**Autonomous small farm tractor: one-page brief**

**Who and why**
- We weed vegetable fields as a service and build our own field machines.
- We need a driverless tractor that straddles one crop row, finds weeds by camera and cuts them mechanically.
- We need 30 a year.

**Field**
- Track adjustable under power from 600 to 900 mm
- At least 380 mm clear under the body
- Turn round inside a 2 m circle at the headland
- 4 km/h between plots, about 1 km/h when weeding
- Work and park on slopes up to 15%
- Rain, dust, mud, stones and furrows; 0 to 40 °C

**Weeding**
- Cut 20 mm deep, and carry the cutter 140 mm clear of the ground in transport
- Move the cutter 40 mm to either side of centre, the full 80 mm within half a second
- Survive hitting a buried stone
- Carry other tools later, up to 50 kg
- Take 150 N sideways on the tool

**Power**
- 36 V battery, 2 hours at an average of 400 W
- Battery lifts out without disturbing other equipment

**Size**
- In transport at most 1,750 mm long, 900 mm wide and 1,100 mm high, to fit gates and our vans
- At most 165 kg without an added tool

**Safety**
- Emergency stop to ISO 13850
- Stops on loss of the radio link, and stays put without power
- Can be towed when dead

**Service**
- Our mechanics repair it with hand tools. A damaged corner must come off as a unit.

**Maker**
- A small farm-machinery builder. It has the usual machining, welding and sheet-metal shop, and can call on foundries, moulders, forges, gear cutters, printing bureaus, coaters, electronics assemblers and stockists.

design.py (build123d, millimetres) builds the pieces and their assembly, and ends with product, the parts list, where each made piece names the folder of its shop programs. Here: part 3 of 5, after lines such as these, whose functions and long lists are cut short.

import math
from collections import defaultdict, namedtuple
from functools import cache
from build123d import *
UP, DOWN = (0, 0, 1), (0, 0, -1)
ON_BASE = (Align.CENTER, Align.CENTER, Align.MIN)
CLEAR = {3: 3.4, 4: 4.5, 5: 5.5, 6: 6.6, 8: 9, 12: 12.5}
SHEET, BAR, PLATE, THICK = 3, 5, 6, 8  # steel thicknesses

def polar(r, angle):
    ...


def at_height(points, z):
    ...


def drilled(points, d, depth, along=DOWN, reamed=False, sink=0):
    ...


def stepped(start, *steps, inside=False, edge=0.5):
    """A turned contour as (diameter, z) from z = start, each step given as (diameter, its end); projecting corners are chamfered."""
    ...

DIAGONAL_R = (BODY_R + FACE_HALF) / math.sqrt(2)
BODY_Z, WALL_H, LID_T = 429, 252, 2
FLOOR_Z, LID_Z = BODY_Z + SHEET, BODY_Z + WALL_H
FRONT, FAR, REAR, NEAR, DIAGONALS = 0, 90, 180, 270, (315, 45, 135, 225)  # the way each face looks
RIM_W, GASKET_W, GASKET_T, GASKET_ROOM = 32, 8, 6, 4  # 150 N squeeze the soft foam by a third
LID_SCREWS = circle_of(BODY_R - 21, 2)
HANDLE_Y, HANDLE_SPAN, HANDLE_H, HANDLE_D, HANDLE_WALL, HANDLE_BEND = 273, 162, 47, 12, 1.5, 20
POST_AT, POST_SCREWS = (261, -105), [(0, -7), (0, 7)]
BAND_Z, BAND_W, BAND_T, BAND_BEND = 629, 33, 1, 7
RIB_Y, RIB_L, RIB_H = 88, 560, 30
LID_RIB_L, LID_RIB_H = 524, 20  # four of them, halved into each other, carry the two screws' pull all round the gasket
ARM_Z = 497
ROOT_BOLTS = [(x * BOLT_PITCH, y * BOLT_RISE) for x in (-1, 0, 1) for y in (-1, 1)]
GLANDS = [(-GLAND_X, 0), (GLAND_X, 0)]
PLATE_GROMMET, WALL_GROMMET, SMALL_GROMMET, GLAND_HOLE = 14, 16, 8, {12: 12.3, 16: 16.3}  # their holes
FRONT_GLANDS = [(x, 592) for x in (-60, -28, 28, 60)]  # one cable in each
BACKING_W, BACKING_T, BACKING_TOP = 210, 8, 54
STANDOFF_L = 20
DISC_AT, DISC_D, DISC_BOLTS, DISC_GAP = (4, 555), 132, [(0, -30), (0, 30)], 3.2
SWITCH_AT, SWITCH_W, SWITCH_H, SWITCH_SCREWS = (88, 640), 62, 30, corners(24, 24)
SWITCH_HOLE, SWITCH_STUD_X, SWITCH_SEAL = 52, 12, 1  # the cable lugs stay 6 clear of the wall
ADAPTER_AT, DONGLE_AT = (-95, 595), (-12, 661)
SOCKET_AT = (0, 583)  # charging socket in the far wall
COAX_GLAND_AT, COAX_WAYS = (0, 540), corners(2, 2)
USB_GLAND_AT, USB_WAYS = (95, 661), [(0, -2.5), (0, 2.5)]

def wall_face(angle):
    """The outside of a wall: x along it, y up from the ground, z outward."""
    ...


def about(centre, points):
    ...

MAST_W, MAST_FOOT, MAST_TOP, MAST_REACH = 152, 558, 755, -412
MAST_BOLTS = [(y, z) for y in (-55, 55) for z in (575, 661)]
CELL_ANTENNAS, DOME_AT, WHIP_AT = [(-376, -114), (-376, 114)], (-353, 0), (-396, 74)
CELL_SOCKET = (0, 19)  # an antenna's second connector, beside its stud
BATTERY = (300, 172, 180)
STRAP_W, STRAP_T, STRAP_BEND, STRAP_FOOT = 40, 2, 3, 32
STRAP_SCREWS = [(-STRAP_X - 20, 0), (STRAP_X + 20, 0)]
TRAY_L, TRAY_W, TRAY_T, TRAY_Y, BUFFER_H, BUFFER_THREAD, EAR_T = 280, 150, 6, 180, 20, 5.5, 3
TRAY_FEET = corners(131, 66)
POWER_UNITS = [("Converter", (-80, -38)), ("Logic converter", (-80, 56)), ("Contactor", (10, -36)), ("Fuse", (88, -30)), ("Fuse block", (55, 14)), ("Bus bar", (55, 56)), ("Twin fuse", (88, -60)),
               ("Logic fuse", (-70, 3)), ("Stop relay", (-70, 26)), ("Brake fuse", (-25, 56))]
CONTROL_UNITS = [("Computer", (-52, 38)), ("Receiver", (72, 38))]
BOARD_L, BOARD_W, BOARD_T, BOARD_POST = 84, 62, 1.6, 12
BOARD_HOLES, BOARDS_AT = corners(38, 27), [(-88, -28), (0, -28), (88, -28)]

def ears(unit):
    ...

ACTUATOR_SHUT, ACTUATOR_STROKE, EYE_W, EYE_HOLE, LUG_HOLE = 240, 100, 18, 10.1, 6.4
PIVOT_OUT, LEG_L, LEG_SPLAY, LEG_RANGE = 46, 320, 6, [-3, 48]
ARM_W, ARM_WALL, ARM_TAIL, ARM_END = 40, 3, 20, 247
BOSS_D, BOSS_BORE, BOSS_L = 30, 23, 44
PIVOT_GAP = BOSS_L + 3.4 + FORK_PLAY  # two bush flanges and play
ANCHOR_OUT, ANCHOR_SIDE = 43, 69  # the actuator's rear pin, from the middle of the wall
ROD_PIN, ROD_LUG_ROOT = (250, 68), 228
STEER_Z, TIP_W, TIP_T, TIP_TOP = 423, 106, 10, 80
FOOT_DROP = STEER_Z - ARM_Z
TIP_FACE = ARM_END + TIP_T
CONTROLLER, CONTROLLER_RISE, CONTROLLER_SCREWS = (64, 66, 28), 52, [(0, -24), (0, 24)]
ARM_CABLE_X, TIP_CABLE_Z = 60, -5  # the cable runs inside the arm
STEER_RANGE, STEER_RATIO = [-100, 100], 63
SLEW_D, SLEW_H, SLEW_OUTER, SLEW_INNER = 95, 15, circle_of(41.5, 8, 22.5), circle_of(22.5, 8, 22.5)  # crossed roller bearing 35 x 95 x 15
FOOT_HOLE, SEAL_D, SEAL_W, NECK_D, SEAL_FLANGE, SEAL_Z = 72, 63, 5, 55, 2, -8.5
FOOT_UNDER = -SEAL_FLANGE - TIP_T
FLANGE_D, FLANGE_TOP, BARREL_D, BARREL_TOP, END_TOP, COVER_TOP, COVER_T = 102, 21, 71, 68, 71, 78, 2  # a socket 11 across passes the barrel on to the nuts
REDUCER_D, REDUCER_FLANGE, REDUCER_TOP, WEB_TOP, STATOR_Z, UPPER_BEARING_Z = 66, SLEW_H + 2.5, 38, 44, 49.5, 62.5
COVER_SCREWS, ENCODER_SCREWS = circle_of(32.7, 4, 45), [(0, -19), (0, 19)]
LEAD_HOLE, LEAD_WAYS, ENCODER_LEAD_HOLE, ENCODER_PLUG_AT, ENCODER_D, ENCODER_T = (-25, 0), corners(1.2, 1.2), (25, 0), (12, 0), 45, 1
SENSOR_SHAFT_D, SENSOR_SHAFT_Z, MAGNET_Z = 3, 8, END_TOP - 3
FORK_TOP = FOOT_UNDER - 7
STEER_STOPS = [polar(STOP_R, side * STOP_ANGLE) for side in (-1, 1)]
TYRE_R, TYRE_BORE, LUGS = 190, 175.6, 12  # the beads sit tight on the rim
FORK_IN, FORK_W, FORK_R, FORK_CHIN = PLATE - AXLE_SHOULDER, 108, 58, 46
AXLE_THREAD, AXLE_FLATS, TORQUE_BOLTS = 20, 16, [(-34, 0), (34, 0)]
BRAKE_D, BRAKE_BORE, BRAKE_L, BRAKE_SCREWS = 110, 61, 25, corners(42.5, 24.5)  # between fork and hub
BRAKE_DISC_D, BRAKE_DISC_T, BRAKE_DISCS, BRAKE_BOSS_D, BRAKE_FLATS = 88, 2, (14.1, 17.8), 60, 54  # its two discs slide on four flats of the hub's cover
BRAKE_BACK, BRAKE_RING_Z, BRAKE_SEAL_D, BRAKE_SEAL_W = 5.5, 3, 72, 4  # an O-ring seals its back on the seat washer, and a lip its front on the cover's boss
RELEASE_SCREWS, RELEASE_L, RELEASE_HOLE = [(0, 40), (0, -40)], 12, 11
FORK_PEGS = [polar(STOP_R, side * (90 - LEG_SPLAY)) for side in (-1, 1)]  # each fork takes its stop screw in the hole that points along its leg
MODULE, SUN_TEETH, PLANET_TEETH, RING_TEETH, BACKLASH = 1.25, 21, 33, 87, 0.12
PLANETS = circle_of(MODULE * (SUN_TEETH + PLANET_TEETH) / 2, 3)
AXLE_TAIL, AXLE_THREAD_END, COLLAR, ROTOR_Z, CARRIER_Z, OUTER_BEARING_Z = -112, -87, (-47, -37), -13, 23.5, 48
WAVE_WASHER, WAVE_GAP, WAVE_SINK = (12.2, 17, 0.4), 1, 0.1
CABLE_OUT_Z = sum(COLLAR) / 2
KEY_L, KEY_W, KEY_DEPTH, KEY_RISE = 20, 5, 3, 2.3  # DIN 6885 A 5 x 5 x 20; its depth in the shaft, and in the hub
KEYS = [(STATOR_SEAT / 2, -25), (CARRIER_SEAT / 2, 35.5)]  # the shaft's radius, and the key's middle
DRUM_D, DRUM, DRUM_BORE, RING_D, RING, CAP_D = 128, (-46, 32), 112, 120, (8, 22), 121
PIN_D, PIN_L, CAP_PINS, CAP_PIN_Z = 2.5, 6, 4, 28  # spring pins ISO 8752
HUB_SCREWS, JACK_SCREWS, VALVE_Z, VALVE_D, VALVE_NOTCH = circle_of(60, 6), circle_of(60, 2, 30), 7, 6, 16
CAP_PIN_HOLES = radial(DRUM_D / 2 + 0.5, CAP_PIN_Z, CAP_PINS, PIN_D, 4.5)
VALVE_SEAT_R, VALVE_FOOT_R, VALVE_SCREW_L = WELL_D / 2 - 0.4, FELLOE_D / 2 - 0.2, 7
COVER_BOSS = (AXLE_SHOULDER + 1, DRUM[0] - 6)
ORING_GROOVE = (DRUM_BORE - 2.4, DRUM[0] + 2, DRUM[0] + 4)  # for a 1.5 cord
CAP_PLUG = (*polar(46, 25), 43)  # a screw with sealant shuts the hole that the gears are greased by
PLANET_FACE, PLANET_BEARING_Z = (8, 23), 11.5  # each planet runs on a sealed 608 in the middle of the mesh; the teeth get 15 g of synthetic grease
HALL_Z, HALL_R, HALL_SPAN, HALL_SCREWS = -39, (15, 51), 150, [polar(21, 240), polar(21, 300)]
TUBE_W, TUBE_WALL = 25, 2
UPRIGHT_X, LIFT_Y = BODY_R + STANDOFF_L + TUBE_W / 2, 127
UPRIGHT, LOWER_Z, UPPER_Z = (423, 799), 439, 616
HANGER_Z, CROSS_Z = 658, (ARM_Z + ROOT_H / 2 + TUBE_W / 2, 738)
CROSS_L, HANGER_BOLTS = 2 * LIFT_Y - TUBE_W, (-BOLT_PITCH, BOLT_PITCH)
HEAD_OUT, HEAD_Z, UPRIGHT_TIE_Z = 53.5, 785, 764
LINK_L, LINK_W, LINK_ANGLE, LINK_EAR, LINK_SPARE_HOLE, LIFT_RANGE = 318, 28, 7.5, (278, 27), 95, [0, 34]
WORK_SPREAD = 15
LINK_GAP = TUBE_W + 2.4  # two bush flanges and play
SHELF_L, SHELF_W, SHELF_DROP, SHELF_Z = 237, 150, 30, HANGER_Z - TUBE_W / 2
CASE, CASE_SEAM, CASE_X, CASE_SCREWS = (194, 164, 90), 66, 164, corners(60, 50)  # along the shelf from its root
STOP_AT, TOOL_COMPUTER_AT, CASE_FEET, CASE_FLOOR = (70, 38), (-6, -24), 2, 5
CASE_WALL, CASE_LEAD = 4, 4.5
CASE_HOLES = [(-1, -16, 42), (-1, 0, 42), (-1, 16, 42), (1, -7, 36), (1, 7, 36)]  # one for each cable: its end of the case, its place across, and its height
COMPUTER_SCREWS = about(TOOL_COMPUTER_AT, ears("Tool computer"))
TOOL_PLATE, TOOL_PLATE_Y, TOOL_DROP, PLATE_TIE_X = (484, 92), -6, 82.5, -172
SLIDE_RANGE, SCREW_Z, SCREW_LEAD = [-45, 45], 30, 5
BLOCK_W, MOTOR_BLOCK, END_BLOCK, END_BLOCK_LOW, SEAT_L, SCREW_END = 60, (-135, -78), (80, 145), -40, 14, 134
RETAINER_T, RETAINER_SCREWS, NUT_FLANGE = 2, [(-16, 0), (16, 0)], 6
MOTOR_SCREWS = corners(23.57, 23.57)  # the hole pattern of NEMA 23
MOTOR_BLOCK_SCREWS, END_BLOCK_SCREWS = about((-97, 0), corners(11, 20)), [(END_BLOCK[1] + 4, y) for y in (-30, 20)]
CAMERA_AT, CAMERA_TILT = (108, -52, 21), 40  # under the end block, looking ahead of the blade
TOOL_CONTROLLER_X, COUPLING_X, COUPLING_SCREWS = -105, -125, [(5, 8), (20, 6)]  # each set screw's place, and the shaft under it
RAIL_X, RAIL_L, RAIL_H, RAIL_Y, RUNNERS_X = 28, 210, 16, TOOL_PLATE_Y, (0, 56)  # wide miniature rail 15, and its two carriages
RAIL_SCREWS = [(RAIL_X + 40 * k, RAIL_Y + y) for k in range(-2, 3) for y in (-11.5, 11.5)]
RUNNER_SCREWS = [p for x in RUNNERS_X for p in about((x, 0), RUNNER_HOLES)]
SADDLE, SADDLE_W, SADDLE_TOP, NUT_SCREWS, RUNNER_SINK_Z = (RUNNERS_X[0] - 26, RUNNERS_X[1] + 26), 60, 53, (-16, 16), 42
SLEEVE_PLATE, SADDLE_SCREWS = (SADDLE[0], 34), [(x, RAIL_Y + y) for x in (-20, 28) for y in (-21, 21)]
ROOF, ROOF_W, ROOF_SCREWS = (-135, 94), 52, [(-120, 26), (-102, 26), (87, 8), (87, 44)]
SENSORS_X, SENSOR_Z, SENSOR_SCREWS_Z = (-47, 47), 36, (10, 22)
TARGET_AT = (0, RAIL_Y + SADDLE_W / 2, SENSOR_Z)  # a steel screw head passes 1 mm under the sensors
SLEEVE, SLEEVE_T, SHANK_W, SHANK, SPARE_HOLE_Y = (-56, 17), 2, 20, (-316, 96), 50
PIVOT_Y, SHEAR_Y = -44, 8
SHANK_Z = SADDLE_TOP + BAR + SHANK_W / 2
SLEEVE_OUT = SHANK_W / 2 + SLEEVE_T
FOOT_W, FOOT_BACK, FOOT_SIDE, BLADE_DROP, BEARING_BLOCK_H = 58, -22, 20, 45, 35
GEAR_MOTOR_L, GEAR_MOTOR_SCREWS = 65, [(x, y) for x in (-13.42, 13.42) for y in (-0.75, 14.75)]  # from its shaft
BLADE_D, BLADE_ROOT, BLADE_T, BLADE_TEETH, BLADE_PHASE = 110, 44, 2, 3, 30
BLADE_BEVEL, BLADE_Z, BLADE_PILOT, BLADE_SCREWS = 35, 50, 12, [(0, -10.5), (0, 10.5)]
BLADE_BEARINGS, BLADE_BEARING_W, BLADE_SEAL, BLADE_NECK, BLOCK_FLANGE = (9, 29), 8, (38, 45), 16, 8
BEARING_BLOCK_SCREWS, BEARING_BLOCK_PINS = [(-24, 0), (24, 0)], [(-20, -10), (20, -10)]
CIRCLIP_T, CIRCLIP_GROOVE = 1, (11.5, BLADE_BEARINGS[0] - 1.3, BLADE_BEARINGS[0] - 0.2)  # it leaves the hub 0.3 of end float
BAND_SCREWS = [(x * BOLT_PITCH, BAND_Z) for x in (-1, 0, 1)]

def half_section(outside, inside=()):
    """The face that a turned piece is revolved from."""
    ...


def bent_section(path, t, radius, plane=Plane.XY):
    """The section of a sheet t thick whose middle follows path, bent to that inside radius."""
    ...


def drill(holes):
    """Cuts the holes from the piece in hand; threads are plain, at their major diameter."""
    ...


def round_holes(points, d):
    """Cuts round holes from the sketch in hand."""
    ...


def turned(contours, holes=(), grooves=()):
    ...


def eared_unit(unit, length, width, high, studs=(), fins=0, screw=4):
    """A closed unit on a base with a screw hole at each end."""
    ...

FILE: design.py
def make_computer():
    return eared_unit("Computer", 120, 62, 48, fins=14)


def make_receiver():
    return eared_unit("Receiver", 72, 54, 24)


def make_tool_computer():
    return eared_unit("Tool computer", 92, 62, 30, fins=10)


def make_camera():
    with BuildPart() as camera:
        add(eared_unit("Camera", 30, 32, 22, screw=3))
        Cylinder(8, 36, align=ON_BASE)
    return camera.part


def make_battery():
    with BuildPart() as battery:
        Box(*BATTERY, align=ON_BASE)
        fillet(battery.edges(), 6)
        with Locations((120, -55, BATTERY[2]), (-120, -55, BATTERY[2])):
            Cylinder(8, 12, align=ON_BASE)
    return battery.part


def switch_outline(z):
    with BuildSketch(Plane.XY.offset(z)) as shape:
        RectangleRounded(SWITCH_W, SWITCH_W, 7)
        round_holes(SWITCH_SCREWS, CLEAR[4])
    return shape.sketch


def make_switch_body():
    with BuildPart() as body:
        extrude(switch_outline(SWITCH_SEAL), SWITCH_H - SWITCH_SEAL)
        fillet(body.faces().sort_by(Axis.Z)[-1].outer_wire().edges(), 4)
        with Locations((0, 0, SWITCH_SEAL)):
            Cylinder(22, SWITCH_H + 5 - SWITCH_SEAL, align=ON_BASE)
        with BuildSketch(Plane.XY.offset(SWITCH_H)):  # four ribs run out to the screws
            RectangleRounded(SWITCH_W - 9, SWITCH_W - 9, 3)
            with PolarLocations(SWITCH_W - 9, 4):
                Circle(30.5, mode=Mode.SUBTRACT)
            round_holes(SWITCH_SCREWS, 11)
        extrude(amount=2.5)
        revolve(half_section([(d, SWITCH_H + z) for d, z in ((16.2, -8.1), (16.2, -3.9), (10.2, -3.9), (10.2, 5))]), Axis.Z, mode=Mode.SUBTRACT)  # the knob's spindle
        drill(drilled(at_height(SWITCH_SCREWS, SWITCH_H), 8, 5))
        with Locations((-SWITCH_STUD_X, 0, 0), (SWITCH_STUD_X, 0, 0)):
            Cylinder(4, 32)
    return body.part


def make_switch_gasket():
    """At its free thickness; it is squeezed by a sixth."""
    with BuildPart() as gasket:
        extrude(switch_outline(-0.1), SWITCH_SEAL + 0.2)
        Hole(SWITCH_HOLE / 2)
    return gasket.part


def make_switch_knob():
    with BuildPart() as knob:
        revolve(half_section([(d, SWITCH_H + z) for d, z in ((16, -8), (16, -4), (10, -4), (10, 5.1), (41, 5.1), (40, 11), (33, 25), (29, 27))]), Axis.Z)
        with Locations((0, 0, SWITCH_H + 19)):
            with PolarLocations(21, 8):
                Cylinder(3.5, 18, mode=Mode.SUBTRACT)
    return knob.part


def make_radio_adapter():
    with BuildPart() as adapter:
        with Locations((0, 0, 1.5)):
            Box(46, 72, 15, align=ON_BASE)
        chamfer(adapter.edges().filter_by(Axis.X).group_by(Axis.Y)[-1].sort_by(Axis.Z)[-1], 8)
        with Locations((0, -12, 0)):  # adhesive pad
            Box(40, 44, 1.5, align=ON_BASE)
        with Locations((0, 30, 10)):
            Cylinder(4, 64, rotation=(0, 90, 0))
        with Locations((-32, -30, 12), (32, -30, 12)):  # aerials, folded down
            Box(12, 132, 7)
        with Locations((0, 48, 8)):  # plug
            Box(14, 26, 8)
    return adapter.part


def make_radio_dongle():
    with BuildPart() as dongle:
        with BuildSketch():
            RectangleRounded(52, 20, 3)
        extrude(amount=17)
        with Locations((36, 0, 13)):
            Cylinder(4, 24, rotation=(0, 90, 0))
        with Locations(Location((46, 5, 14), (0, 0, 8))):  # aerial
            Box(12, 100, 6, align=(Align.CENTER, Align.MAX, Align.CENTER))
    return dongle.part


def make_charge_socket():
    return turned(([(20, -22), (20, 0), (30, 0), (30, 3), (25, 3), (25, 14)], []))


def make_cell_antenna():
    with BuildPart() as radome:
        with Locations((0, 0, 14)):
            Cylinder(30, 200, align=ON_BASE)
        fillet(radome.edges().group_by(Axis.Z)[-1], 22)
        with Locations((0, 0, 14)):
            Cylinder(27, 175, align=ON_BASE, mode=Mode.SUBTRACT)
    return radome.part


def make_cell_antenna_base():
    with BuildPart() as base:
        revolve(half_section([(12, -16), (12, 0), (62, 0), (62, 14), (53.9, 14), (53.9, 22), (10, 22), (10, 180)]), Axis.Z)
        with Locations((*CELL_SOCKET, -13)):
            Cylinder(4, 13, align=ON_BASE)
    return base.part


def make_whip():
    return turned(([(12, -14), (12, 0), (20, 0), (20, 30), (18, 34), (18, 110), (16, 125), (16, 178), (12, 182)], []))


def make_dome_base():
    return turned(([(16, -14), (16, 0), (44, 0), (44, 9), (56, 11), (80, 30), (124, 34), (124, 36)], []))


def make_dome_bumper():
    return turned((stepped(34, (132, 42), edge=2), [(124, 34), (124, 42)]))


def make_dome():
    with BuildPart() as dome:
        with BuildSketch(Plane.XZ):
            with BuildLine():
                crown = ThreePointArc((62, 44), (34, 61), (0, 67))
                Polyline(crown @ 1, (0, 36), (62, 36), crown @ 0)
            make_face()
        revolve(axis=Axis.Z)
    return dome.part


def case_half(z0, z1, open_end):
    """One half of the protective case: a shell with a rim at its seam and guards at both ends."""
    length, width, _ = CASE
    with BuildPart() as half:
        with BuildSketch(Plane.XY.offset(z0)):
            RectangleRounded(length - 8, width - 8, 16)
        extrude(amount=z1 - z0)
        fillet(half.edges().group_by(Axis.Z)[-1 - open_end], 8)
        with BuildSketch(Plane.XY.offset(CASE_SEAM)):
            RectangleRounded(length, width, 20)
        extrude(amount=-6 if open_end else 6)
        with BuildSketch(Plane.XY.offset(z0 + 3 * bool(open_end))):
            RectangleRounded(length - 8 - 2 * CASE_WALL, width - 8 - 2 * CASE_WALL, 14)
        extrude(amount=z1 - z0 - 3 * (not open_end), mode=Mode.SUBTRACT)
        with Locations(*((side * (length / 2 - 1), y, CASE_SEAM + (-16 if open_end else 9)) for side in (-1, 1) for y in (-58, -30, 30, 58))):
            Box(8, 4, 32 if open_end else 18)  # guards of latches and hinges
    return half.part


def make_case_base():
    with BuildPart() as base:
        add(case_half(CASE_FEET, CASE_SEAM, -1))
        with Locations(*CASE_SCREWS, *COMPUTER_SCREWS):
            Cylinder(9, CASE_FEET, align=ON_BASE)
        drill(drilled(at_height(CASE_SCREWS, CASE_FLOOR), CLEAR[5], CASE_FLOOR) + drilled(at_height(COMPUTER_SCREWS, CASE_FLOOR), CLEAR[4], CASE_FLOOR))
        for end, y, z in CASE_HOLES:
            drill(drilled([(end * CASE[0] / 2, y, z)], SMALL_GROMMET, 10, (-end, 0, 0)))
    return base.part


def make_case_lid():
    with BuildPart() as lid:
        add(case_half(CASE_SEAM, CASE[2] - 2, 0))
        with Locations(*((-8, y, CASE[2] - 2) for y in (-50, -20, 10, 50))):
            Box(120, 9, 4)
        for y in (-17, -5, 5, 17):  # ribs over the front edge
            with BuildSketch(Plane.XZ.offset(y)) as rib:
                with Locations((CASE[0] / 2 - 2.5, CASE[2] - 0.5)):
                    Rectangle(16, CASE[2] - CASE_SEAM - 4, align=(Align.MAX, Align.MAX))
                fillet(rib.vertices().group_by(Axis.X)[-1].sort_by(Axis.Y)[-1], 9)
                with Locations((CASE[0] / 2 - 4 - CASE_WALL, CASE[2] - 5)):
                    Rectangle(16, CASE[2], align=(Align.MAX, Align.MAX), mode=Mode.SUBTRACT)
            extrude(amount=1.2, both=True)
        with Locations(*((CASE[0] / 2 + 2.1, y, CASE_SEAM) for y in (-44, 44))):  # latches
            Box(4, 22, 28)
        with Locations(*((CASE[0] / 2, y, CASE_SEAM + 8) for y in (-44, 44))):
            Box(9, 22, 8)
        drill(drilled([(*STOP_AT, CASE[2])], 16.2, 8))
    return lid.part


def make_stop_body():
    with BuildPart() as body:
        revolve(half_section([(15, -34), (15, -14), (16, -14), (16, 0), (22, 0), (22, 7)]), Axis.Z)
        revolve(half_section([(12.2, -5.1), (12.2, 0), (10.2, 0), (10.2, 7)]), Axis.Z, mode=Mode.SUBTRACT)  # the plunger's room
    return body.part


def make_stop_head():
    with BuildPart() as head:
        revolve(half_section([(12, -2.1), (12, -0.1), (10, -0.1), (10, 10.1), (27, 10.1), (27, 20), (23, 23)]), Axis.Z)
        with PolarLocations(14.5, 12):  # flutes, for the twist that frees it
            Cylinder(2, 24, align=ON_BASE, mode=Mode.SUBTRACT)
    return head.part


def make_speed_control():
    with BuildPart() as unit:
        with BuildSketch():
            RectangleRounded(104, 38, 3)
        extrude(amount=16)
        with Locations((-47.5, 4, 16)):  # vents
            with GridLocations(3, 3.6, 2, 7):
                Hole(1, 1.5)
    return unit.part


def make_speed_knob():
    return turned((stepped(16, (17, 23), edge=1), []))


def make_tape():
    """Across the robot and up from the case's floor: over the lid, and down across the speed control."""
    side, top = -CASE[1] / 2, CASE[2] + 0.25
    with BuildPart() as tape:
        extrude(bent_section([(side - 12.25, 12), (side - 12.25, 56), (side - 0.6, CASE_SEAM + 7), (side + 4, top - 5), (side + 11, top), (60, top)], 0.5, 1, Plane.YZ), 20, both=True)
    return tape.part


# ======== Where each copy goes, what it moves with, and the order of assembly

at, bodies = defaultdict(list), defaultdict(list, {"body": []})
order, joins, joints, loops, couples, drives, cables, wheels = [], [], [], [], [], [], [], []
OVER = Rot(180, 0, 0)
AXES = {"+x": (1, 0, 0), "-x": (-1, 0, 0), "+y": (0, 1, 0), "-y": (0, -1, 0), "+z": UP, "-z": DOWN}


def spot(place, x=0, y=0, z=0):
    return [round(v, 3) for v in (place * Pos(x, y, z)).position]


def heading(place, way):
    return [round(v, 5) for v in (place * Pos(AXES[way])).position - place.position]


def facing(place, origin, z, x):
    return place * Location(Plane(origin, AXES[x], AXES[z]))


def spread(place, points, z, turn=Location()):
    return [place * Pos(x, y, z) * turn for x, y in points]


def fit(steps, piece, places, body, way="+z", travel=40, **held):
    """One step: copies of a piece, or the parts of a unit as {piece: body}, come in from the given side of their own axes. held: kind of join = the copies that they are joined to."""
    places, names = places if isinstance(places, list) else [places], []
    for part, on in (piece if isinstance(piece, dict) else {piece: body}).items():
        for place in places:
            at[part].append(place)
            names.append(f"{part}-{len(at[part])}")
            bodies[on].append(names[-1])
    steps.append({"put": names, "from": heading(places[0], way), "travel": travel} if steps else {"put": names})
    joins.extend([name, other, kind] for kind, others in held.items() for other in others for name in (names[:1] if isinstance(piece, dict) else names))
    return names


def bring(steps, name, group, place, way, travel):
    """What was built aside goes in as one."""
    steps += [{"group": name, "steps": group}, {"put": ["@" + name], "from": heading(place, way), "travel": travel}]


def bearing(steps, size, place, inner_body, outer_body, way, housing=None, shaft=None):
    inner, outer = fit(steps, {f"Bearing {size} inner ring": inner_body, f"Bearing {size} outer ring": outer_body}, place, None, way, 50)
    joins.extend([ring, seat[0], "press"] for ring, seat in ((inner, shaft), (outer, housing)) if seat)
    return inner, outer


def hinge(name, on, moves, place, way="+z", span=None):
    joints.append({"name": name, "type": "hinge", "on": on, "moves": moves, "at": spot(place), "axis": heading(place, way), **({"range": span} if span else {})})


def wire(d, finish, *stations):
    """A cable through (body, point) stations; it leaves each in the mean direction of its neighbours, or in the one given."""
    points = [Vector(*s[1]) for s in stations]
    runs = [(b - a).normalized() for a, b in zip(points, points[1:])]
    ways = [(runs[max(k - 1, 0)] + runs[min(k, len(runs) - 1)]).normalized() for k in range(len(points))]
    cables.append({"d": d, "finish": finish, "through": [[s[0], list(s[1]), list(s[2]) if len(s) > 2 else [round(v, 3) for v in way]] for s, way in zip(stations, ways)]})


def via(body, place, *points):
    """Cable stations in a place's own measure; a fourth entry names the cable's direction there."""
    return [(body, spot(place, *p[:3]), *(heading(place, way) for way in p[3:])) for p in points]


WORLD = Location()
POWER_TRAY, CONTROL_TRAY = (Pos(0, y, FLOOR_Z + BUFFER_H) for y in (-TRAY_Y, TRAY_Y))


def build_body():
    floor = fit(order, "Floor", Pos(0, 0, BODY_Z), "body")
    near = fit(order, "Near wall", WORLD, "body", "-y", 60, weld=floor)
    far = fit(order, "Far wall", WORLD, "body", "+y", 60, weld=floor + near)
    for face in (FRONT, *DIAGONALS):
        fit(order, "Backing plate", wall_face(face) * Pos(0, ARM_Z, -SHEET - BACKING_T), "body", "+y", 260, weld=floor + (far if 0 < face < 180 else near))
    fit(order, "Floor rib", [facing(WORLD, (0, y + SHEET / 2, FLOOR_Z), "-y", "+x") for y in (-RIB_Y, RIB_Y)], "body", "+y", 260, weld=floor)
    rim, top = [], Pos(0, 0, LID_Z)
    flange = fit(rim, "Rim flange", top * Pos(0, 0, -GASKET_ROOM - SHEET), "body", weld=near + far)
    fit(rim, "Lid boss", spread(top, LID_SCREWS, 0), "body", weld=flange)
    bring(order, "rim", rim, top, "+z", 40)
    for face in (FRONT, *DIAGONALS):
        fit(order, "Gland M16", spread(wall_face(face) * Pos(0, ARM_Z), GLANDS, -SHEET - BACKING_T, OVER), "body")
    for face in DIAGONALS:
        fit(order, {315: "Switch band", 225: "Long band"}.get(face, "Band"), Pos(0, 0, BAND_Z) * Rot(0, 0, face - 45), "body")
        order[-1]["from"] = heading(wall_face(face), "+z")
        fit(order, "Band screw", spread(wall_face(face), BAND_SCREWS, BAND_T), "body")
        fit(order, "Lock nut M4", spread(wall_face(face), BAND_SCREWS, -SHEET, OVER), "body")
    for gland, nut, places in (("Gland M12", "Gland nut M12", spread(wall_face(FRONT), FRONT_GLANDS, 0)), ("Coax gland", "Gland nut M16", [wall_face(REAR) * Pos(COAX_GLAND_AT)]),
                               ("USB gland", "Gland nut M16", [wall_face(225) * Pos(USB_GLAND_AT)])):
        fit(order, gland, places, "body")
        fit(order, nut, [place * Pos(0, 0, -SHEET) * OVER for place in places], "body")
    side = wall_face(NEAR)
    for z in (0, DISC_GAP / 2):
        fit(order, "Washer M8", spread(side * Pos(DISC_AT), DISC_BOLTS, z), "body")
    fit(order, "Notched disc", side * Pos(*DISC_AT, DISC_GAP), "body")
    fit(order, "Button screw M8x20", spread(side * Pos(DISC_AT), DISC_BOLTS, DISC_GAP + SHEET), "body")
    fit(order, "Lock nut M8", spread(side * Pos(DISC_AT), DISC_BOLTS, -SHEET, OVER), "body")
    fit(order, "Main switch gasket", side * Pos(SWITCH_AT), "body")
    switch = fit(order, {"Main switch": "body", "Main switch knob": "switch knob"}, side * Pos(SWITCH_AT), None)
    hinge("main switch", "body", "switch knob", side * Pos(SWITCH_AT), span=[0, 90])
    joints[-1]["holds_by"] = switch
    fit(order, "Cap screw M4x35", spread(side * Pos(SWITCH_AT), SWITCH_SCREWS, SWITCH_H - 5), "body")
    fit(order, "Lock nut M4", spread(side * Pos(SWITCH_AT), SWITCH_SCREWS, -SHEET, OVER), "body")
    fit(order, "Radio adapter", side * Pos(ADAPTER_AT), "body", glue=near)
    fit(order, "Radio dongle", side * Pos(DONGLE_AT), "body", glue=near)
    fit(order, "Charging socket", wall_face(FAR) * Pos(SOCKET_AT), "body")
    fit(order, "Socket nut", wall_face(FAR) * Pos(*SOCKET_AT, -SHEET) * OVER, "body")
    return flange


def build_mast():
    rear, top, steps = wall_face(REAR), Pos(0, 0, MAST_TOP), []
    fit(steps, "Mast", WORLD, "body")
    for place in spread(top, CELL_ANTENNAS, 0):
        joins.append([*fit(steps, {"Cell antenna base": "body", "Cell antenna": "body"}, place, None), "glue"])
    fit(steps, "Whip antenna", top * Pos(WHIP_AT), "body")
    joins.append([*fit(steps, {"Dome base": "body", "Dome": "body", "Dome bumper": "body"}, top * Pos(DOME_AT), None)[:2], "glue"])
    fit(steps, "Thin nut M12", spread(top, [*CELL_ANTENNAS, WHIP_AT], -SHEET, OVER), "body")
    fit(steps, "Thin nut M16", top * Pos(*DOME_AT, -SHEET) * OVER, "body")
    fit(order, "Stand-off", spread(rear, MAST_BOLTS, 0), "body")
    bring(order, "mast", steps, rear, "+z", 80)
    fit(order, "Bolt M8x40", spread(rear, MAST_BOLTS, STANDOFF_L + SHEET), "body", travel=50)
    fit(order, "Lock nut M8", spread(rear, MAST_BOLTS, -SHEET, OVER), "body")


def build_trays():
    for name, place, units in (("Power tray", POWER_TRAY, POWER_UNITS), ("Control tray", CONTROL_TRAY, CONTROL_UNITS)):
        steps = []
        plate = fit(steps, name, place, "body")
        if units is CONTROL_UNITS:
            holes = [p for centre in BOARDS_AT for p in about(centre, BOARD_HOLES)]
            fit(steps, "Clinch standoff", spread(place, holes, 0), "body", "-z", press=plate)
            fit(steps, "Actuator board", spread(place, BOARDS_AT, BOARD_POST), "body")
            fit(steps, "Cap screw M3x6", spread(place, holes, BOARD_POST + BOARD_T), "body")
        for unit, centre in units:
            fit(steps, unit, place * Pos(*centre, TRAY_T), "body")
        fit(steps, "Cap screw M4x10", spread(place, [p for unit, centre in units for p in about(centre, ears(unit))], TRAY_T + EAR_T), "body")
        fit(order, "Rubber mount", spread(place, TRAY_FEET, -BUFFER_H), "body")
        fit(order, "Button screw M4x8", spread(place, TRAY_FEET, -BUFFER_H - SHEET, OVER), "body")
        bring(order, name.lower(), steps, place, "+z", 260)
        fit(order, "Cap screw M4x10", spread(place, TRAY_FEET, TRAY_T), "body")


def close_body(flange):
    floor, top, steps = Pos(0, 0, FLOOR_Z), Pos(0, 0, LID_Z), []
    fit(order, "Battery", floor, "body", travel=260)
    fit(order, "Battery strap", floor, "body", travel=260)
    fit(order, "Button screw M5x12", spread(floor, STRAP_SCREWS, -SHEET, OVER), "body")
    fit(order, "Lock nut M5", spread(floor, STRAP_SCREWS, STRAP_T), "body")
    fit(order, "Gasket", top * Pos(0, 0, -(GASKET_ROOM + GASKET_T) / 2), "body", glue=flange)  # at its free thickness, half of its squeeze in the lid and half in the flange
    lid = fit(steps, "Lid", top, "body")
    for turn, slots in ((0, -1), (90, 1)):  # the first pair's slots open downward, the second's upward
        ribs = [top * Rot(0, 0, turn) * Pos(0, y, -LID_RIB_H / 2) * Rot(90 * slots, 0, 0) for y in (-RIB_Y, RIB_Y)]
        fit(steps, "Lid rib", ribs, "body", "-y" if slots > 0 else "+y", weld=lid)
    fit(steps, "Handle", spread(top, [(0, -HANDLE_Y), (0, HANDLE_Y)], LID_T), "body", weld=lid)
    fit(steps, "Lid post", top * Pos(*POST_AT, LID_T), "body")  # bedded on sealant
    fit(steps, "Tapping screw 2.9x9.5", spread(top * Pos(POST_AT), POST_SCREWS, 0, OVER), "body")
    bring(order, "lid", steps, top, "+z", 60)
    fit(order, "Button screw M4x10", spread(top, LID_SCREWS, LID_T), "body")


def hang_actuator(name, model, rear, front, motor_way, base, link, spacers, sleeves, gaps, lug, bolt):
    """An actuator between two forks whose z are their pins, each eye on a sleeve that the bolt clamps; gives its copies and its frame."""
    along = front.position - rear.position
    frame = Location(Plane(rear.position, Vector(motor_way) - along.normalized() * Vector(motor_way).dot(along.normalized()), along))
    case, rod, out, steps = f"{name} actuator", f"{name} rod", along.length - ACTUATOR_SHUT, []
    parts = fit(steps, {**{f"{model} {part}": case for part in ("gearbox", "tube", "nose", "motor")}, f"{model} rod": rod}, frame, None)
    at[f"{model} rod"][-1] = frame * Pos(0, 0, along.length)
    for pin, body, piece, sleeve in zip((rear, front), (base, link), spacers, sleeves):
        fit(steps, sleeve, pin, body, travel=45)
        for turn in (WORLD, OVER):
            fit(steps, piece, pin * turn * Pos(0, 0, EYE_W / 2 + 0.15), body, travel=15)
    bring(order, case, steps, frame, "+x", 90)
    for pin, body, gap in zip((rear, front), (base, link), gaps):
        fit(order, bolt, pin * Pos(0, 0, gap / 2 + lug), body, travel=70)
        fit(order, "Lock nut M6", pin * Pos(0, 0, -gap / 2 - lug) * OVER, body, travel=15)
    hinge(case, base, case, rear)
    joints.append({"name": rod, "type": "slide", "on": case, "moves": rod, "at": spot(rear), "axis": heading(frame, "+z"), "range": [round(-out, 1), round(ACTUATOR_STROKE - out, 1)]})
    loops.append({"between": [rod, link], "at": spot(front), "axis": heading(front, "+z")})
    return [parts[0], parts[-1]], frame

def build_steering_drive(name, fixed, turning):
    leg, fork, rotor, steps, spindle, end, seal = f"{name} leg", f"{name} fork", f"{name} steering rotor", [], [], [], []
    housing = fit(steps, "Steering housing", fixed, leg)
    lower, _ = bearing(steps, "6801", fixed * Pos(0, 0, WEB_TOP - 5), rotor, leg, "+z", housing)
    stator = fit(steps, dict.fromkeys(("Steering stator", "Steering windings", "Steering Hall sensors"), leg), fixed * Pos(0, 0, STATOR_Z) * Rot(0, 0, -75), None, glue=housing)
    shaft = fit(spindle, "Rotor shaft", fixed, rotor, press=[lower])
    magnets = fit(spindle, "Steering magnets", fixed * Pos(0, 0, STATOR_Z), rotor, glue=shaft)
    bring(steps, f"{name} rotor", spindle, fixed, "+z", 40)
    plate = fit(end, "End plate", fixed, leg)
    bearing(end, "6801", fixed * Pos(0, 0, UPPER_BEARING_Z), rotor, leg, "-z", plate, shaft)
    bring(steps, f"{name} end plate", end, fixed, "+z", 30)
    # The reducer follows both presses on the rotor shaft: an anvil through its empty bore backs the lower inner ring and the shaft's end, and a sleeve through
    # the end plate pushes the upper inner ring, so that no ball carries the force. The reducer is turned until its sun's hexagon enters the shaft.
    _, sun, carrier = fit(steps, {"Reducer ring": leg, "Reducer sun": rotor, "Reducer carrier": fork}, fixed, None, "-z", 60)
    at["Reducer carrier"][-1] = turning
    rod = fit(steps, "Sensor shaft", turning, fork, travel=70, glue=[carrier])
    fit(steps, "Sensor magnet", turning * Pos(0, 0, MAGNET_Z), fork, glue=rod)
    fit(steps, "Encoder board", fixed * Pos(0, 0, END_TOP), leg)
    fit(steps, "Button screw M3x5", spread(fixed, ENCODER_SCREWS, END_TOP + ENCODER_T), leg)
    cover = fit(steps, "Steering cover", fixed, leg)  # bedded on sealant
    fit(steps, "Cap screw M3x16", spread(fixed, COVER_SCREWS, COVER_TOP), leg)
    fit(steps, "Lead bush", fixed * Pos(*LEAD_HOLE, COVER_TOP), leg, travel=20, press=cover)
    fit(steps, "Small grommet", fixed * Pos(*ENCODER_LEAD_HOLE, COVER_TOP), leg, travel=20, press=cover)
    fit(steps, {"Slewing outer ring": leg, "Slewing inner ring": fork}, fixed, None, "-z")
    at["Slewing inner ring"][-1] = turning
    cup = fit(seal, "Seal carrier", fixed, leg)
    fit(seal, "Steering seal", fixed * Pos(0, 0, SEAL_Z), leg, "-z", press=cup)
    bring(steps, f"{name} seal", seal, fixed, "-z", 20)
    hinge(f"{name} steering", leg, fork, fixed, span=STEER_RANGE)
    hinge(rotor, leg, rotor, fixed)
    couples.append({"follows": rotor, "drive": f"{name} steering", "ratio": STEER_RATIO, "between": [sun, carrier], "unit": True})
    # 0.5 N m, peak 1.6, through 9:1 and 7:1 at 90%; at the peak the output stage's hardened teeth see 440 MPa
    drives.append({"joint": f"{name} steering", "by": [stator[0], magnets[0]], "rated": 27, "peak": 90, "speed": 90})
    return steps


def build_shell(name, hub):
    """What turns with the tyre. It stays closed: the motor and planets leave it by the cover."""
    steps, cap, wheel = [], [], f"{name} wheel"
    drum = fit(steps, "Hub shell", hub, wheel)
    ring = fit(steps, "Ring gear", hub, wheel, press=drum)
    dome = fit(cap, "Hub cap", hub, wheel, press=drum)
    fit(cap, "Cap plug", hub * Pos(CAP_PLUG), wheel)
    bearing(cap, "6001", hub * Pos(0, 0, OUTER_BEARING_Z), f"{name} fork", wheel, "-z", dome)
    bring(steps, f"{name} cap", cap, hub, "+z", 50)
    for hole in CAP_PIN_HOLES:
        out = -Vector(hole.along)
        fit(steps, "Spring pin", hub * Location(Plane(out * (DRUM_D / 2 + 0.2) + Vector(0, 0, CAP_PIN_Z), UP, out)), wheel, travel=7, press=drum)
    rim = fit(steps, "Wheel rim", hub, wheel, travel=100, press=drum)
    valve = facing(hub, (0, VALVE_FOOT_R, VALVE_Z), "+y", "-x")
    way_out = [[round(b - a, 3) for a, b in zip(spot(valve), spot(valve, *move))] for move in ((0, 7, 0), (0, 0, -2.3), (0, 60, 0))]
    steps.append({"put": fit([], "Valve", valve, wheel), "path": way_out})
    fit(steps, "Valve screw", valve * Pos(0, 0, VALVE_SEAT_R - VALVE_FOOT_R), wheel, travel=25)
    return steps, ring, rim


def build_wheel(name, hub):
    fork, wheel, rotor = f"{name} fork", f"{name} wheel", f"{name} wheel rotor"
    steps, bell, gears, cover = [], [], [], []
    stator_key, carrier_key = (facing(hub, (0, r - KEY_DEPTH, z), "+y", "+z") for r, z in KEYS)
    axle = fit(steps, "Axle", hub, fork)
    fit(steps, "Axle bush", facing(hub, (0, 4, CABLE_OUT_Z), "+y", "+x"), fork, travel=15, press=axle)
    fit(steps, "Key", stator_key, fork, travel=15)
    stator = fit(steps, {"Hub stator": fork, "Hub windings": fork}, hub, None, travel=100, press=axle)
    fit(steps, "Hall board", hub * Pos(0, 0, HALL_Z - BOARD_T), fork, "-z", 70)
    fit(steps, "Button screw M3x6", spread(hub, HALL_SCREWS, HALL_Z - BOARD_T, OVER), fork)
    disc = fit(bell, "Rotor disc", hub, rotor)
    for z in (ROTOR_Z + 7, ROTOR_Z):
        inner, _ = bearing(bell, "6902", hub * Pos(0, 0, z), fork, rotor, "-z", disc)
        joins.append([inner, axle[0], "glue"])
    sun = fit(bell, "Sun gear", hub, rotor, press=disc)
    iron = fit(bell, "Rotor ring", hub, rotor, "-z", press=disc)
    magnets = fit(bell, "Hub magnets", hub, rotor, "-z", glue=iron)
    bring(steps, rotor, bell, hub, "+z", 100)
    fit(steps, "Key", carrier_key, fork, travel=15)
    shell, ring, rim = build_shell(name, hub)
    carrier = fit(gears, "Carrier", hub, fork, press=axle)
    hinge(wheel, fork, wheel, Pos(hub.position), "+y")
    hinge(rotor, fork, rotor, Pos(hub.position), "+y")
    for k in range(len(PLANETS)):
        planet, place = f"{name} planet {k + 1}", hub * Rot(0, 0, k * 360 / len(PLANETS)) * Pos(PLANETS[0])
        pin, mounted = fit(gears, "Planet pin", place, fork, "-z", press=carrier), []
        gear = fit(mounted, "Planet", place, planet)
        bearing(mounted, "608", place * Pos(0, 0, PLANET_BEARING_Z), fork, planet, "-z", gear, pin)
        bring(gears, planet, mounted, place, "-z", 25)
        hinge(planet, fork, planet, Pos(place.position), "+y")
        couples.append({"follows": planet, "drive": wheel, "ratio": RING_TEETH / PLANET_TEETH, "between": gear + ring})
    couples.append({"follows": rotor, "drive": planet, "ratio": -PLANET_TEETH / SUN_TEETH, "between": sun + gear})
    bring(steps, f"{name} planets", gears, hub, "+z", 60)
    fit(steps, "Wave washer", hub * Pos(0, 0, OUTER_BEARING_Z - WAVE_GAP), fork)
    bring(steps, f"{name} shell", shell, hub, "+z", 110)
    lid = fit(cover, "Hub cover", hub, wheel)
    bearing(cover, "6005", hub * Pos(0, 0, COLLAR[0] - 12), fork, wheel, "+z", lid)
    fit(cover, "Hub seal", hub * Pos(0, 0, COVER_BOSS[0]), wheel, "-z", press=lid)
    fit(cover, "O-ring", hub * Pos(0, 0, ORING_GROOVE[1] + 1), wheel)
    bring(steps, f"{name} cover", cover, hub, "-z", 80)
    fit(steps, "Cap screw M4x16", spread(hub, HUB_SCREWS, COVER_BOSS[1], OVER), wheel)
    fit(steps, "Seat washer", hub * Pos(0, 0, -FORK_IN), fork, "-z", 50)
    tyre = fit(steps, "Tyre", Location(Plane(hub.position, (1, 0, 0), (0, 1, 0))) * Rot(0, 0, 4 if hub.position.X > 0 else 12), wheel, travel=120, press=rim)
    wheels.append([wheel, tyre[0]])
    # 4.6 N m, peak 10.7, through 87:21 at 95%; 66 rpm is 5 km/h. Without current 900 N of springs close the brake on four faces at radius 37: 40 N m a wheel.
    # Laden and nose down on 24%, with the rear tyres at their grip, that is 1.4 times what is needed, and 1.2 at the widest track. The computer climbs no more than 20%.
    drives.append({"joint": wheel, "by": [stator[0], magnets[0]], "rated": 18, "peak": 42, "speed": 400, "brake": True})
    return steps


def fit_controller(steps, place, body):
    fit(steps, dict.fromkeys(("Motor controller", "Controller heat sink", "Controller terminals"), body), place, None)
    fit(steps, "Cap screw M4x35", spread(place, CONTROLLER_SCREWS, CONTROLLER[2]), body)


def build_corner(name, face):
    ahead, side = (round(math.copysign(1, v)) for v in polar(1, face))
    hand, leg, fork = ahead * side, f"{name} leg", f"{name} fork"  # hand: the side of a leg's y that lies outboard
    wall, root = wall_face(face) * Pos(0, ARM_Z), Pos(*polar(DIAGONAL_R, face), ARM_Z) * Rot(0, 0, face)
    pivot, anchor = root * Pos(PIVOT_OUT, 0), root * Pos(ANCHOR_OUT, hand * ANCHOR_SIDE)
    arm = pivot * Rot(0, 0, hand * (LEG_SPLAY - 45))
    fixed = arm * Pos(LEG_L, 0, FOOT_DROP + SEAL_FLANGE)
    turning = Pos(fixed.position) * Rot(0, 0, 90 * side)
    hub = facing(turning, (0, 0, TYRE_R - STEER_Z - SEAL_FLANGE), "+x", "+y")
    hinge(leg, "body", leg, pivot, "+z" if hand > 0 else "-z", LEG_RANGE)

    bracket = []
    plate = fit(bracket, "Root plate", wall * Rot(0, 0, 90 - 90 * hand), "body")
    fit(bracket, "Pivot lug", [pivot * Pos(0, 0, z) for z in (PIVOT_GAP / 2, -PIVOT_GAP / 2 - PLATE)], "body", "+x", weld=plate)
    fit(bracket, "Anchor lug", [anchor * Pos(0, 0, z) for z in (ARM_W / 2, -ARM_W / 2 - PLATE)], "body", "+x", weld=plate)
    fit(bracket, "Plate grommet", spread(wall, GLANDS, PLATE), "body", travel=12, press=plate)
    bring(order, f"{name} root", bracket, wall, "+z", 40)
    fit(order, "Button screw M8x20", spread(wall, ROOT_BOLTS, PLATE), "body", travel=25)

    steps, yoke = [], []
    tube = fit(steps, "Arm", arm, leg)
    boss = fit(steps, "Pivot boss", arm, leg, travel=60, weld=tube)
    tip = fit(steps, "Tip bracket", arm, leg, "+x", weld=tube)
    for lug, z in (("Lower rod lug", -1), ("Rod lug", 1)):
        fit(steps, lug, arm * Pos(0, 0, z * (ARM_W + PLATE) / 2) * (WORLD if hand > 0 else OVER), leg, "+y", 110, weld=tube + tip)
    for turn in (WORLD, OVER):
        fit(steps, "Leg bush", arm * turn * Pos(0, 0, BOSS_L / 2), leg, press=boss)
    fit(steps, "Pivot sleeve", arm, "body", travel=60)
    fit(steps, "Grommet", arm * Pos(ARM_CABLE_X, 0, -ARM_W / 2) * OVER, leg, press=tube)
    fit(steps, "Bracket grommet", facing(arm, (TIP_FACE, 0, TIP_CABLE_Z), "+x", "+y"), leg, press=tip)
    fit(steps, "Cap screw M5x8", spread(fixed, STEER_STOPS, FOOT_UNDER, OVER), leg)
    bring(steps, f"{name} steering drive", build_steering_drive(name, fixed, turning), fixed, "+z", 170)
    fit(steps, "Cap screw M4x45", spread(fixed, SLEW_OUTER, FOOT_UNDER, OVER), leg, travel=50)
    fit(steps, "Lock nut M4", [fixed * Rot(0, 0, 22.5 + 45 * k) * Pos(41.5, 0, FLANGE_TOP) for k in range(len(SLEW_OUTER))], leg, travel=65)
    fit(steps, "Output hub", turning, fork, "-z")
    top = fit(yoke, "Fork top", turning * Pos(0, 0, FORK_TOP - THICK), fork)
    fit(yoke, "Fork side", hub * Pos(0, 0, -FORK_IN - THICK), fork, "-y", weld=top)
    fit(yoke, "Cap screw M5x8", turning * Pos(*FORK_PEGS[hand < 0], FORK_TOP), fork)
    bring(steps, fork, yoke, turning, "-z", 40)
    fit(steps, "Cap screw M4x35", spread(turning, SLEW_INNER, FORK_TOP - THICK, OVER), fork)
    controller = facing(arm, (TIP_FACE, 0, CONTROLLER_RISE), "+x", "+y" if hand < 0 else "-y")
    fit_controller(steps, controller, leg)
    bring(order, leg, steps, root, "+x", 90)
    fit(order, "Large washer M12", pivot * Pos(0, 0, PIVOT_GAP / 2 + PLATE), "body")
    fit(order, "Bolt M12x110", pivot * Pos(0, 0, PIVOT_GAP / 2 + PLATE + 3), "body", travel=115)
    fit(order, "Lock nut M12", pivot * Pos(0, 0, -PIVOT_GAP / 2 - PLATE) * OVER, "body", travel=55)
    by, ram = hang_actuator(name, "Actuator", anchor, arm * Pos(ROD_PIN[0], hand * ROD_PIN[1]), (0, side, 0), "body", leg, ("Anchor spacer", "Rod spacer"), ["Leg sleeve"] * 2,
                            (ARM_W, ARM_W), PLATE, "Bolt M6x60")
    # 2500 N at 3.5 mm/s on an arm of 52 at least are 410 N at the tyre; the brake is the actuator's self-locking screw
    drives.append({"joint": leg, "by": by, "rated": 125, "peak": 130, "speed": 3, "brake": True})

    brake = hub * Pos(0, 0, -FORK_IN)
    parts = {"Wheel brake": [brake], "Wheel brake disc": [brake * Pos(0, 0, z) for z in BRAKE_DISCS], "Brake release screw": spread(brake, RELEASE_SCREWS, 0, OVER),
             "Brake seal": [brake * Pos(0, 0, BRAKE_L) * OVER], "Brake O-ring": [brake * Pos(0, 0, BRAKE_RING_Z)]}
    unit = [copy for part, places in parts.items() for copy in fit([], part, places, f"{name} wheel" if part == "Wheel brake disc" else fork)]
    order.append({"put": unit, "from": heading(brake, "+z"), "travel": 40})
    fit(order, "Sunk screw M4x30", spread(brake, BRAKE_SCREWS, BRAKE_L), fork)
    bring(order, f"{name} wheel", build_wheel(name, hub), hub, "+z", 190)
    fit(order, "Torque plate", hub * Pos(0, 0, -FORK_IN - THICK - PLATE), fork, "-z")
    fit(order, "Bolt M6x12", spread(hub, TORQUE_BOLTS, -FORK_IN - THICK - PLATE, OVER), fork)
    fit(order, "Axle nut", hub * Pos(0, 0, -FORK_IN - THICK - PLATE) * OVER, fork)
    fit(order, "Gland M12", hub * Pos(0, 0, AXLE_TAIL) * OVER, fork)
    wire_corner(name, hand, root, arm, fixed, hub, ram)


def link_pin(place, link, host):
    """Two bushes and a sleeve in a tube, before the bars come."""
    steps, tube, body = host
    for turn in (WORLD, OVER):
        fit(steps, "Link bush", place * turn * Pos(0, 0, TUBE_W / 2), body, travel=20, press=tube)
    fit(steps, "Link sleeve", place, link)


def tie(place, piece, body, held):
    order.append({"put": fit([], piece, place, body, tie=held), "in_place": "tied"})


SHELF = Pos(UPRIGHT_X - TUBE_W / 2, 0, SHELF_Z)
REACH = polar(LINK_L, LINK_ANGLE)
TOOL = facing(WORLD, (UPRIGHT_X + REACH[0] + TUBE_W / 2 + PLATE, 0, UPPER_Z + REACH[1] - TOOL_DROP), "+x", "+y")
SIDES = (("right", -1), ("left", 1))


def build_lift():
    front, frame, head, uprights, posts = wall_face(FRONT), [], [], {}, {}
    across = lambda x, z, y=0: facing(WORLD, (x, y, z), "+y", "+x")
    pin = lambda x, z, side: facing(WORLD, (x, side * LIFT_Y, z), "+y" if side > 0 else "-y", "+x")
    low = fit(frame, "Cross tube", across(UPRIGHT_X, CROSS_Z[0]), "body")
    foot = fit(frame, "Lift plate", front * Pos(0, ARM_Z, STANDOFF_L), "body", "-y", weld=low)
    uprights["right"] = fit(frame, "Upright", Pos(UPRIGHT_X, -LIFT_Y), "body", "-y", weld=low)
    hanger = fit(frame, "Hanger tube", across(UPRIGHT_X, HANGER_Z), "body", "+x", weld=uprights["right"])
    high = fit(frame, "Cross tube", across(UPRIGHT_X, CROSS_Z[1]), "body", "+x", weld=uprights["right"])
    uprights["left"] = fit(frame, "Upright", Pos(UPRIGHT_X, LIFT_Y), "body", "+y", weld=low + hanger + high)
    fit(frame, "Shelf", SHELF, "body", "+x", weld=hanger)
    plate = fit(head, "Tool plate", TOOL, "tool frame")
    for name, side in SIDES:
        fit(frame, "Head lug", [across(UPRIGHT_X + HEAD_OUT, HEAD_Z, side * LIFT_Y + y * (TUBE_W + BAR) / 2) for y in (-1, 1)], "body", "+x", 80, weld=uprights[name])
        posts[name] = fit(head, "Post", Pos(UPRIGHT_X + REACH[0], side * LIFT_Y, LOWER_Z + REACH[1]), "tool frame", "-x", weld=plate)
    links = [(f"{name} {level} link", name, side, z) for level, z in (("upper", UPPER_Z), ("lower", LOWER_Z)) for name, side in SIDES]
    for link, name, side, z in links:
        link_pin(pin(UPRIGHT_X, z, side), link, (frame, uprights[name], "body"))
        link_pin(pin(UPRIGHT_X + REACH[0], z + REACH[1], side), link, (head, posts[name], "tool frame"))
    fit(frame, "Plate grommet", spread(front * Pos(0, ARM_Z), GLANDS, STANDOFF_L + PLATE), "body", press=foot)
    fit(order, "Stand-off", spread(front, about((0, ARM_Z), ROOT_BOLTS), 0), "body")
    fit(order, "Hanger spacer", spread(front, [(x, HANGER_Z) for x in HANGER_BOLTS], 0), "body")
    bring(order, "lift frame", frame, front, "+z", 60)
    fit(order, "Button screw M8x40", spread(front * Pos(0, ARM_Z), ROOT_BOLTS, STANDOFF_L + PLATE), "body", travel=50)
    fit(order, "Bolt M8x60", spread(front, [(x, HANGER_Z) for x in HANGER_BOLTS], STANDOFF_L + TUBE_W), "body", travel=70)
    fit(order, "Lock nut M8", spread(front, [(x, HANGER_Z) for x in HANGER_BOLTS], -SHEET, OVER), "body")

    def bolt(place, link):
        fit(order, "Bolt M8x50", place * Pos(0, 0, LINK_GAP / 2 + BAR), link, travel=55)
        fit(order, "Lock nut M8", place * Pos(0, 0, -LINK_GAP / 2 - BAR) * OVER, link, travel=15)

    for link, name, side, z in links:
        bars = [facing(WORLD, (UPRIGHT_X, side * LIFT_Y + y * (LINK_GAP + BAR) / 2, z), "-y", "+x") * Rot(0, 0, LINK_ANGLE) for y in (-1, 1)]
        fit(order, "Upper bar" if z == UPPER_Z else "Lower bar", bars, link, "+x", 60)
        bolt(pin(UPRIGHT_X, z, side), link)
        hinge("lift" if link == links[0][0] else link, "body", link, across(UPRIGHT_X, z, side * LIFT_Y), span=LIFT_RANGE if link == links[0][0] else None)
    joints[-len(links)]["after"] = {"front right leg": WORK_SPREAD, "front left leg": WORK_SPREAD}
    build_slide(head)
    bring(order, "tool head", head, TOOL, "+z", 80)
    tie(facing(TOOL, (PLATE_TIE_X, TOOL_PLATE_Y, -PLATE / 2), "+x", "+y"), "Plate tie", "tool frame", plate)
    for name, side in SIDES:
        tie(Pos(UPRIGHT_X, side * LIFT_Y, UPRIGHT_TIE_Z), "Upright tie", "body", uprights[name])
    for link, name, side, z in links:
        tip = across(UPRIGHT_X + REACH[0], z + REACH[1], side * LIFT_Y)
        bolt(pin(UPRIGHT_X + REACH[0], z + REACH[1], side), link)
        if link == links[0][0]:
            hinge("tool frame", link, "tool frame", tip)
        else:
            loops.append({"between": [link, "tool frame"], "at": spot(tip), "axis": [0, 1, 0]})
    ear = spot(Rot(0, -LINK_ANGLE, 0), LINK_EAR[0], 0, LINK_EAR[1])
    rams = {}
    for name, side in SIDES:
        by, rams[side] = hang_actuator(f"{name} lift", "Lift actuator", pin(UPRIGHT_X + HEAD_OUT, HEAD_Z, side), pin(UPRIGHT_X + ear[0], UPPER_Z + ear[2], side), UP, "body", f"{name} upper link",
                                       ("Head spacer", "Ear spacer"), ("Head sleeve", "Ear sleeve"), (TUBE_W, LINK_GAP), BAR, "Bolt M6x45")
        if side < 0:
            drives.append({"joint": "lift", "by": by, "rated": 430, "peak": 438, "speed": 2, "brake": True})
    hinge_slide()
    return rams


SCREW = facing(TOOL, (0, 0, SCREW_Z), "+x", "+y")
SHANK_AT = facing(TOOL, (0, 0, SHANK_Z), "+y", "+x")
CAMERA = TOOL * Pos(CAMERA_AT) * Rot(90 - CAMERA_TILT, 0, 0)
FOOT = TOOL * Pos(0, SHANK[0], SHANK_Z)
BLADE = facing(FOOT, (FOOT_SIDE, -BLADE_DROP, 0), "-x", "+z")
TOOL_CONTROLLER = TOOL * Pos(TOOL_CONTROLLER_X, 0, BLOCK_W)


def build_slide(steps):
    frame, saddle, screw, block, nut, hood, holder, shank, head = "tool frame", "saddle", "slide screw", [], [], [], [], [], []
    runners = fit(steps, {"Rail": frame, "Runner": saddle}, TOOL, None)[1:] + fit([], "Runner", TOOL * Pos(RUNNERS_X[1], 0), saddle)
    steps[-1]["put"].append(runners[1])
    for rows, shifts in (((1, 2, 4), (-45, 8)), ((0, 3), (-20, -20))):
        fit(steps, "Cap screw M4x10", spread(TOOL, [p for row in rows for p in RAIL_SCREWS[2 * row:2 * row + 2]], 5), frame)
        steps[-1]["aside"] = {runner: [0, shift, 0] for runner, shift in zip(runners, shifts)}
    spindle = fit(nut, {"Ball screw": screw, "Ball nut": saddle}, SCREW, None)[:1]
    at["Ball nut"][-1] = facing(TOOL, (SADDLE[1], 0, SCREW_Z), "+x", "+z")
    fit(nut, "Saddle", TOOL, saddle, "-x", 210)
    fit(nut, "Cap screw M4x12", spread(at["Ball nut"][-1], [(0, y) for y in NUT_SCREWS], NUT_FLANGE), saddle)
    fit(nut, "Cap screw M5x8", facing(TOOL, TARGET_AT, "+y", "+x"), saddle)
    bring(steps, "saddle", nut, TOOL, "+z", 60)
    fit(steps, "Cap screw M4x30", spread(TOOL, RUNNER_SCREWS, RUNNER_SINK_Z), saddle, travel=45)
    seat = fit(block, "Motor block", TOOL, frame)
    mouth = SCREW * Pos(0, 0, MOTOR_BLOCK[1])
    for depth in (SEAT_L, SEAT_L / 2):
        bearing(block, "608", mouth * Pos(0, 0, -depth), screw, frame, "+z", seat, spindle)
    fit(block, "Retainer", mouth, frame)
    fit(block, "Button screw M3x8", spread(mouth, RETAINER_SCREWS, RETAINER_T), frame)
    bring(steps, "motor block", block, TOOL, "-x", 50)
    fit(steps, "Cap screw M5x16", spread(TOOL, MOTOR_BLOCK_SCREWS, -PLATE, OVER), frame)
    fit(steps, "Shim 8x12", mouth * Pos(0, 0, -SEAT_L - 1), screw, "-z", 50)
    fit(steps, "Thin nut M8x1", mouth * Pos(0, 0, -SEAT_L - 1) * OVER, screw, travel=50)
    fit(steps, "Coupling", SCREW * Pos(0, 0, COUPLING_X), screw, "-z")
    motor = fit(steps, {"Slide motor": frame, "Slide motor shaft": screw}, SCREW * Pos(0, 0, MOTOR_BLOCK[0]), None, "-z")
    fit(steps, "Set screw M4x6", [facing(SCREW, (-d / 2 - 6, 0, COUPLING_X + x), "-x", "+y") for x, d in COUPLING_SCREWS], screw)
    fit(steps, "Cap screw M4x12", spread(SCREW, MOTOR_SCREWS, MOTOR_BLOCK[0] - 5, OVER), frame, travel=60)
    cover = fit(hood, "End block", TOOL, frame)
    fit(hood, "Insert M3", [facing(TOOL, (x, BLOCK_W / 2, z), "+y", "+x") for x, z in ROOF_SCREWS[2:]], frame, press=cover)
    fit(hood, "Camera", CAMERA, frame)
    fit(hood, "Tapping screw 2.9x9.5", spread(CAMERA, ears("Camera"), EAR_T), frame)
    bring(steps, "end block", hood, TOOL, "+z", 70)
    fit(steps, "Tapping screw 4.2x16", spread(TOOL, END_BLOCK_SCREWS, -PLATE, OVER), frame)
    top = facing(TOOL, (0, BLOCK_W / 2, 0), "+y", "+x") * OVER * Pos(0, 0, -SHEET)  # x across, y forward
    fit(steps, "Slide roof", top, frame, "-z")
    fit(steps, "Button screw M3x8", spread(top, ROOF_SCREWS, 0, OVER), frame)
    for x in SENSORS_X:
        place, sensor = facing(TOOL, (x, BLOCK_W / 2 + SHEET, 0), "+y", "-x"), []
        fit(sensor, "Sensor bracket", place, frame)
        fit(sensor, "Thin nut M8x1", place * Pos(0, SENSOR_Z, 0.2) * Rot(0, 0, 90), frame, "-z")
        fit(sensor, "End sensor", place * Pos(0, SENSOR_Z), frame)
        fit(sensor, "Thin nut M8x1", place * Pos(0, SENSOR_Z, 9), frame)
        bring(steps, f"sensor at {x}", sensor, place, "+z", 30)
        fit(steps, "Cap screw M3x12", spread(place, [(0, z) for z in SENSOR_SCREWS_Z], 9), frame)
    fit_controller(steps, TOOL_CONTROLLER, frame)
    plate = fit(holder, "Sleeve plate", TOOL * Pos(0, 0, SADDLE_TOP), saddle)
    fit(holder, "Cheek", facing(TOOL, (SLEEVE_OUT + THICK, 0, SHANK_Z), "-x", "+z"), saddle, "+x", weld=plate)
    bring(steps, "holder", holder, TOOL, "+z", 40)
    fit(steps, "Cap screw M5x16", spread(TOOL, SADDLE_SCREWS, SADDLE_TOP + BAR), saddle)
    fit(shank, "Tool foot", FOOT, saddle, "-y", weld=fit(shank, "Shank", SHANK_AT, saddle))
    cutter = fit(shank, {"Blade motor": saddle, "Blade motor shaft": "blade"}, BLADE, None, "-z")
    fit(shank, "Sunk screw M3x8", spread(BLADE, GEAR_MOTOR_SCREWS, BAR), saddle)
    housing = fit(head, "Blade bearing block", BLADE, saddle)
    rings = [bearing(head, "6001", BLADE * Pos(0, 0, z), "blade", saddle, way, housing)[0] for z, way in zip(BLADE_BEARINGS, ("-z", "+z"))]
    fit(head, "Blade seal", BLADE * Pos(0, 0, BLADE_SEAL[0]), saddle, press=housing)
    fit(head, "Spring pin", spread(BLADE, BEARING_BLOCK_PINS, BAR - PIN_L / 2, OVER), saddle, press=housing)
    hub = fit(head, "Blade hub", BLADE, "blade", travel=50, glue=rings)  # a weak retaining compound keeps the rings from creeping
    fit(head, "Circlip", BLADE * Pos(0, 0, CIRCLIP_GROOVE[1]), "blade", "-z", 10, snap=hub)
    bring(shank, "blade bearing", head, BLADE, "+z", 30)
    fit(shank, "Cap screw M4x12", spread(BLADE, BEARING_BLOCK_SCREWS, 0, OVER), saddle, travel=15)
    fit(shank, "Blade", BLADE * Pos(0, 0, BLADE_Z), "blade")
    fit(shank, "Button screw M3x6", spread(BLADE, BLADE_SCREWS, BLADE_Z + BLADE_T), "blade")
    fit(shank, "Button screw M8x12", BLADE * Pos(0, 0, BLADE_Z + BLADE_T), "blade")
    bring(steps, "shank", shank, TOOL, "+z", 60)
    fit(steps, "Sleeve", TOOL * Pos(0, 0, SHANK_Z), saddle)
    pivot, shear = (facing(TOOL, (-SLEEVE_OUT, y, SHANK_Z), "-x", "+y") for y in (PIVOT_Y, SHEAR_Y))
    fit(steps, "Washer M6", pivot, saddle, travel=10)
    for place, bolt, lock_nut, under in ((pivot, "Bolt M6x45", "Lock nut M6", 1.6), (shear, "Shear bolt", "Lock nut M4", 0)):
        fit(steps, bolt, place * Pos(0, 0, under), saddle, travel=46)
        fit(steps, lock_nut, place * Pos(0, 0, -2 * SLEEVE_OUT - THICK) * OVER, saddle, travel=15)
    couples.append({"follows": screw, "drive": "cross slide", "ratio": -360 / SCREW_LEAD, "between": [spindle[0], "Ball nut-1"], "unit": True})
    # 0.16 N m at 3000 rpm on a lead of 5 at 90%; a push over 300 N drives the screw back. At the blade's tip that is 2.2 kN on each carriage, of 9.2 static;
    # when the shear bolt goes, the two share 135 N m, of 2 x 199.
    drives.append({"joint": "cross slide", "by": motor, "rated": 181, "peak": 300, "speed": 250})
    # The blade's tips cut forward and up at 0.8 m/s with 25 N, and the robot weeds at 0.3.
    drives.append({"joint": "blade", "by": cutter, "rated": 1.4, "peak": 4, "speed": 840})


def hinge_slide():
    joints.append({"name": "cross slide", "type": "slide", "on": "tool frame", "moves": "saddle", "at": spot(SCREW), "axis": [0, 1, 0], "range": SLIDE_RANGE})
    hinge("slide screw", "tool frame", "slide screw", SCREW)
    hinge("blade", "saddle", "blade", BLADE)


CASE_AT = SHELF * Pos(CASE_X, 0)
SPEED_CONTROL = facing(CASE_AT, (-20, 4 - CASE[1] / 2, 37), "-y", "+x")
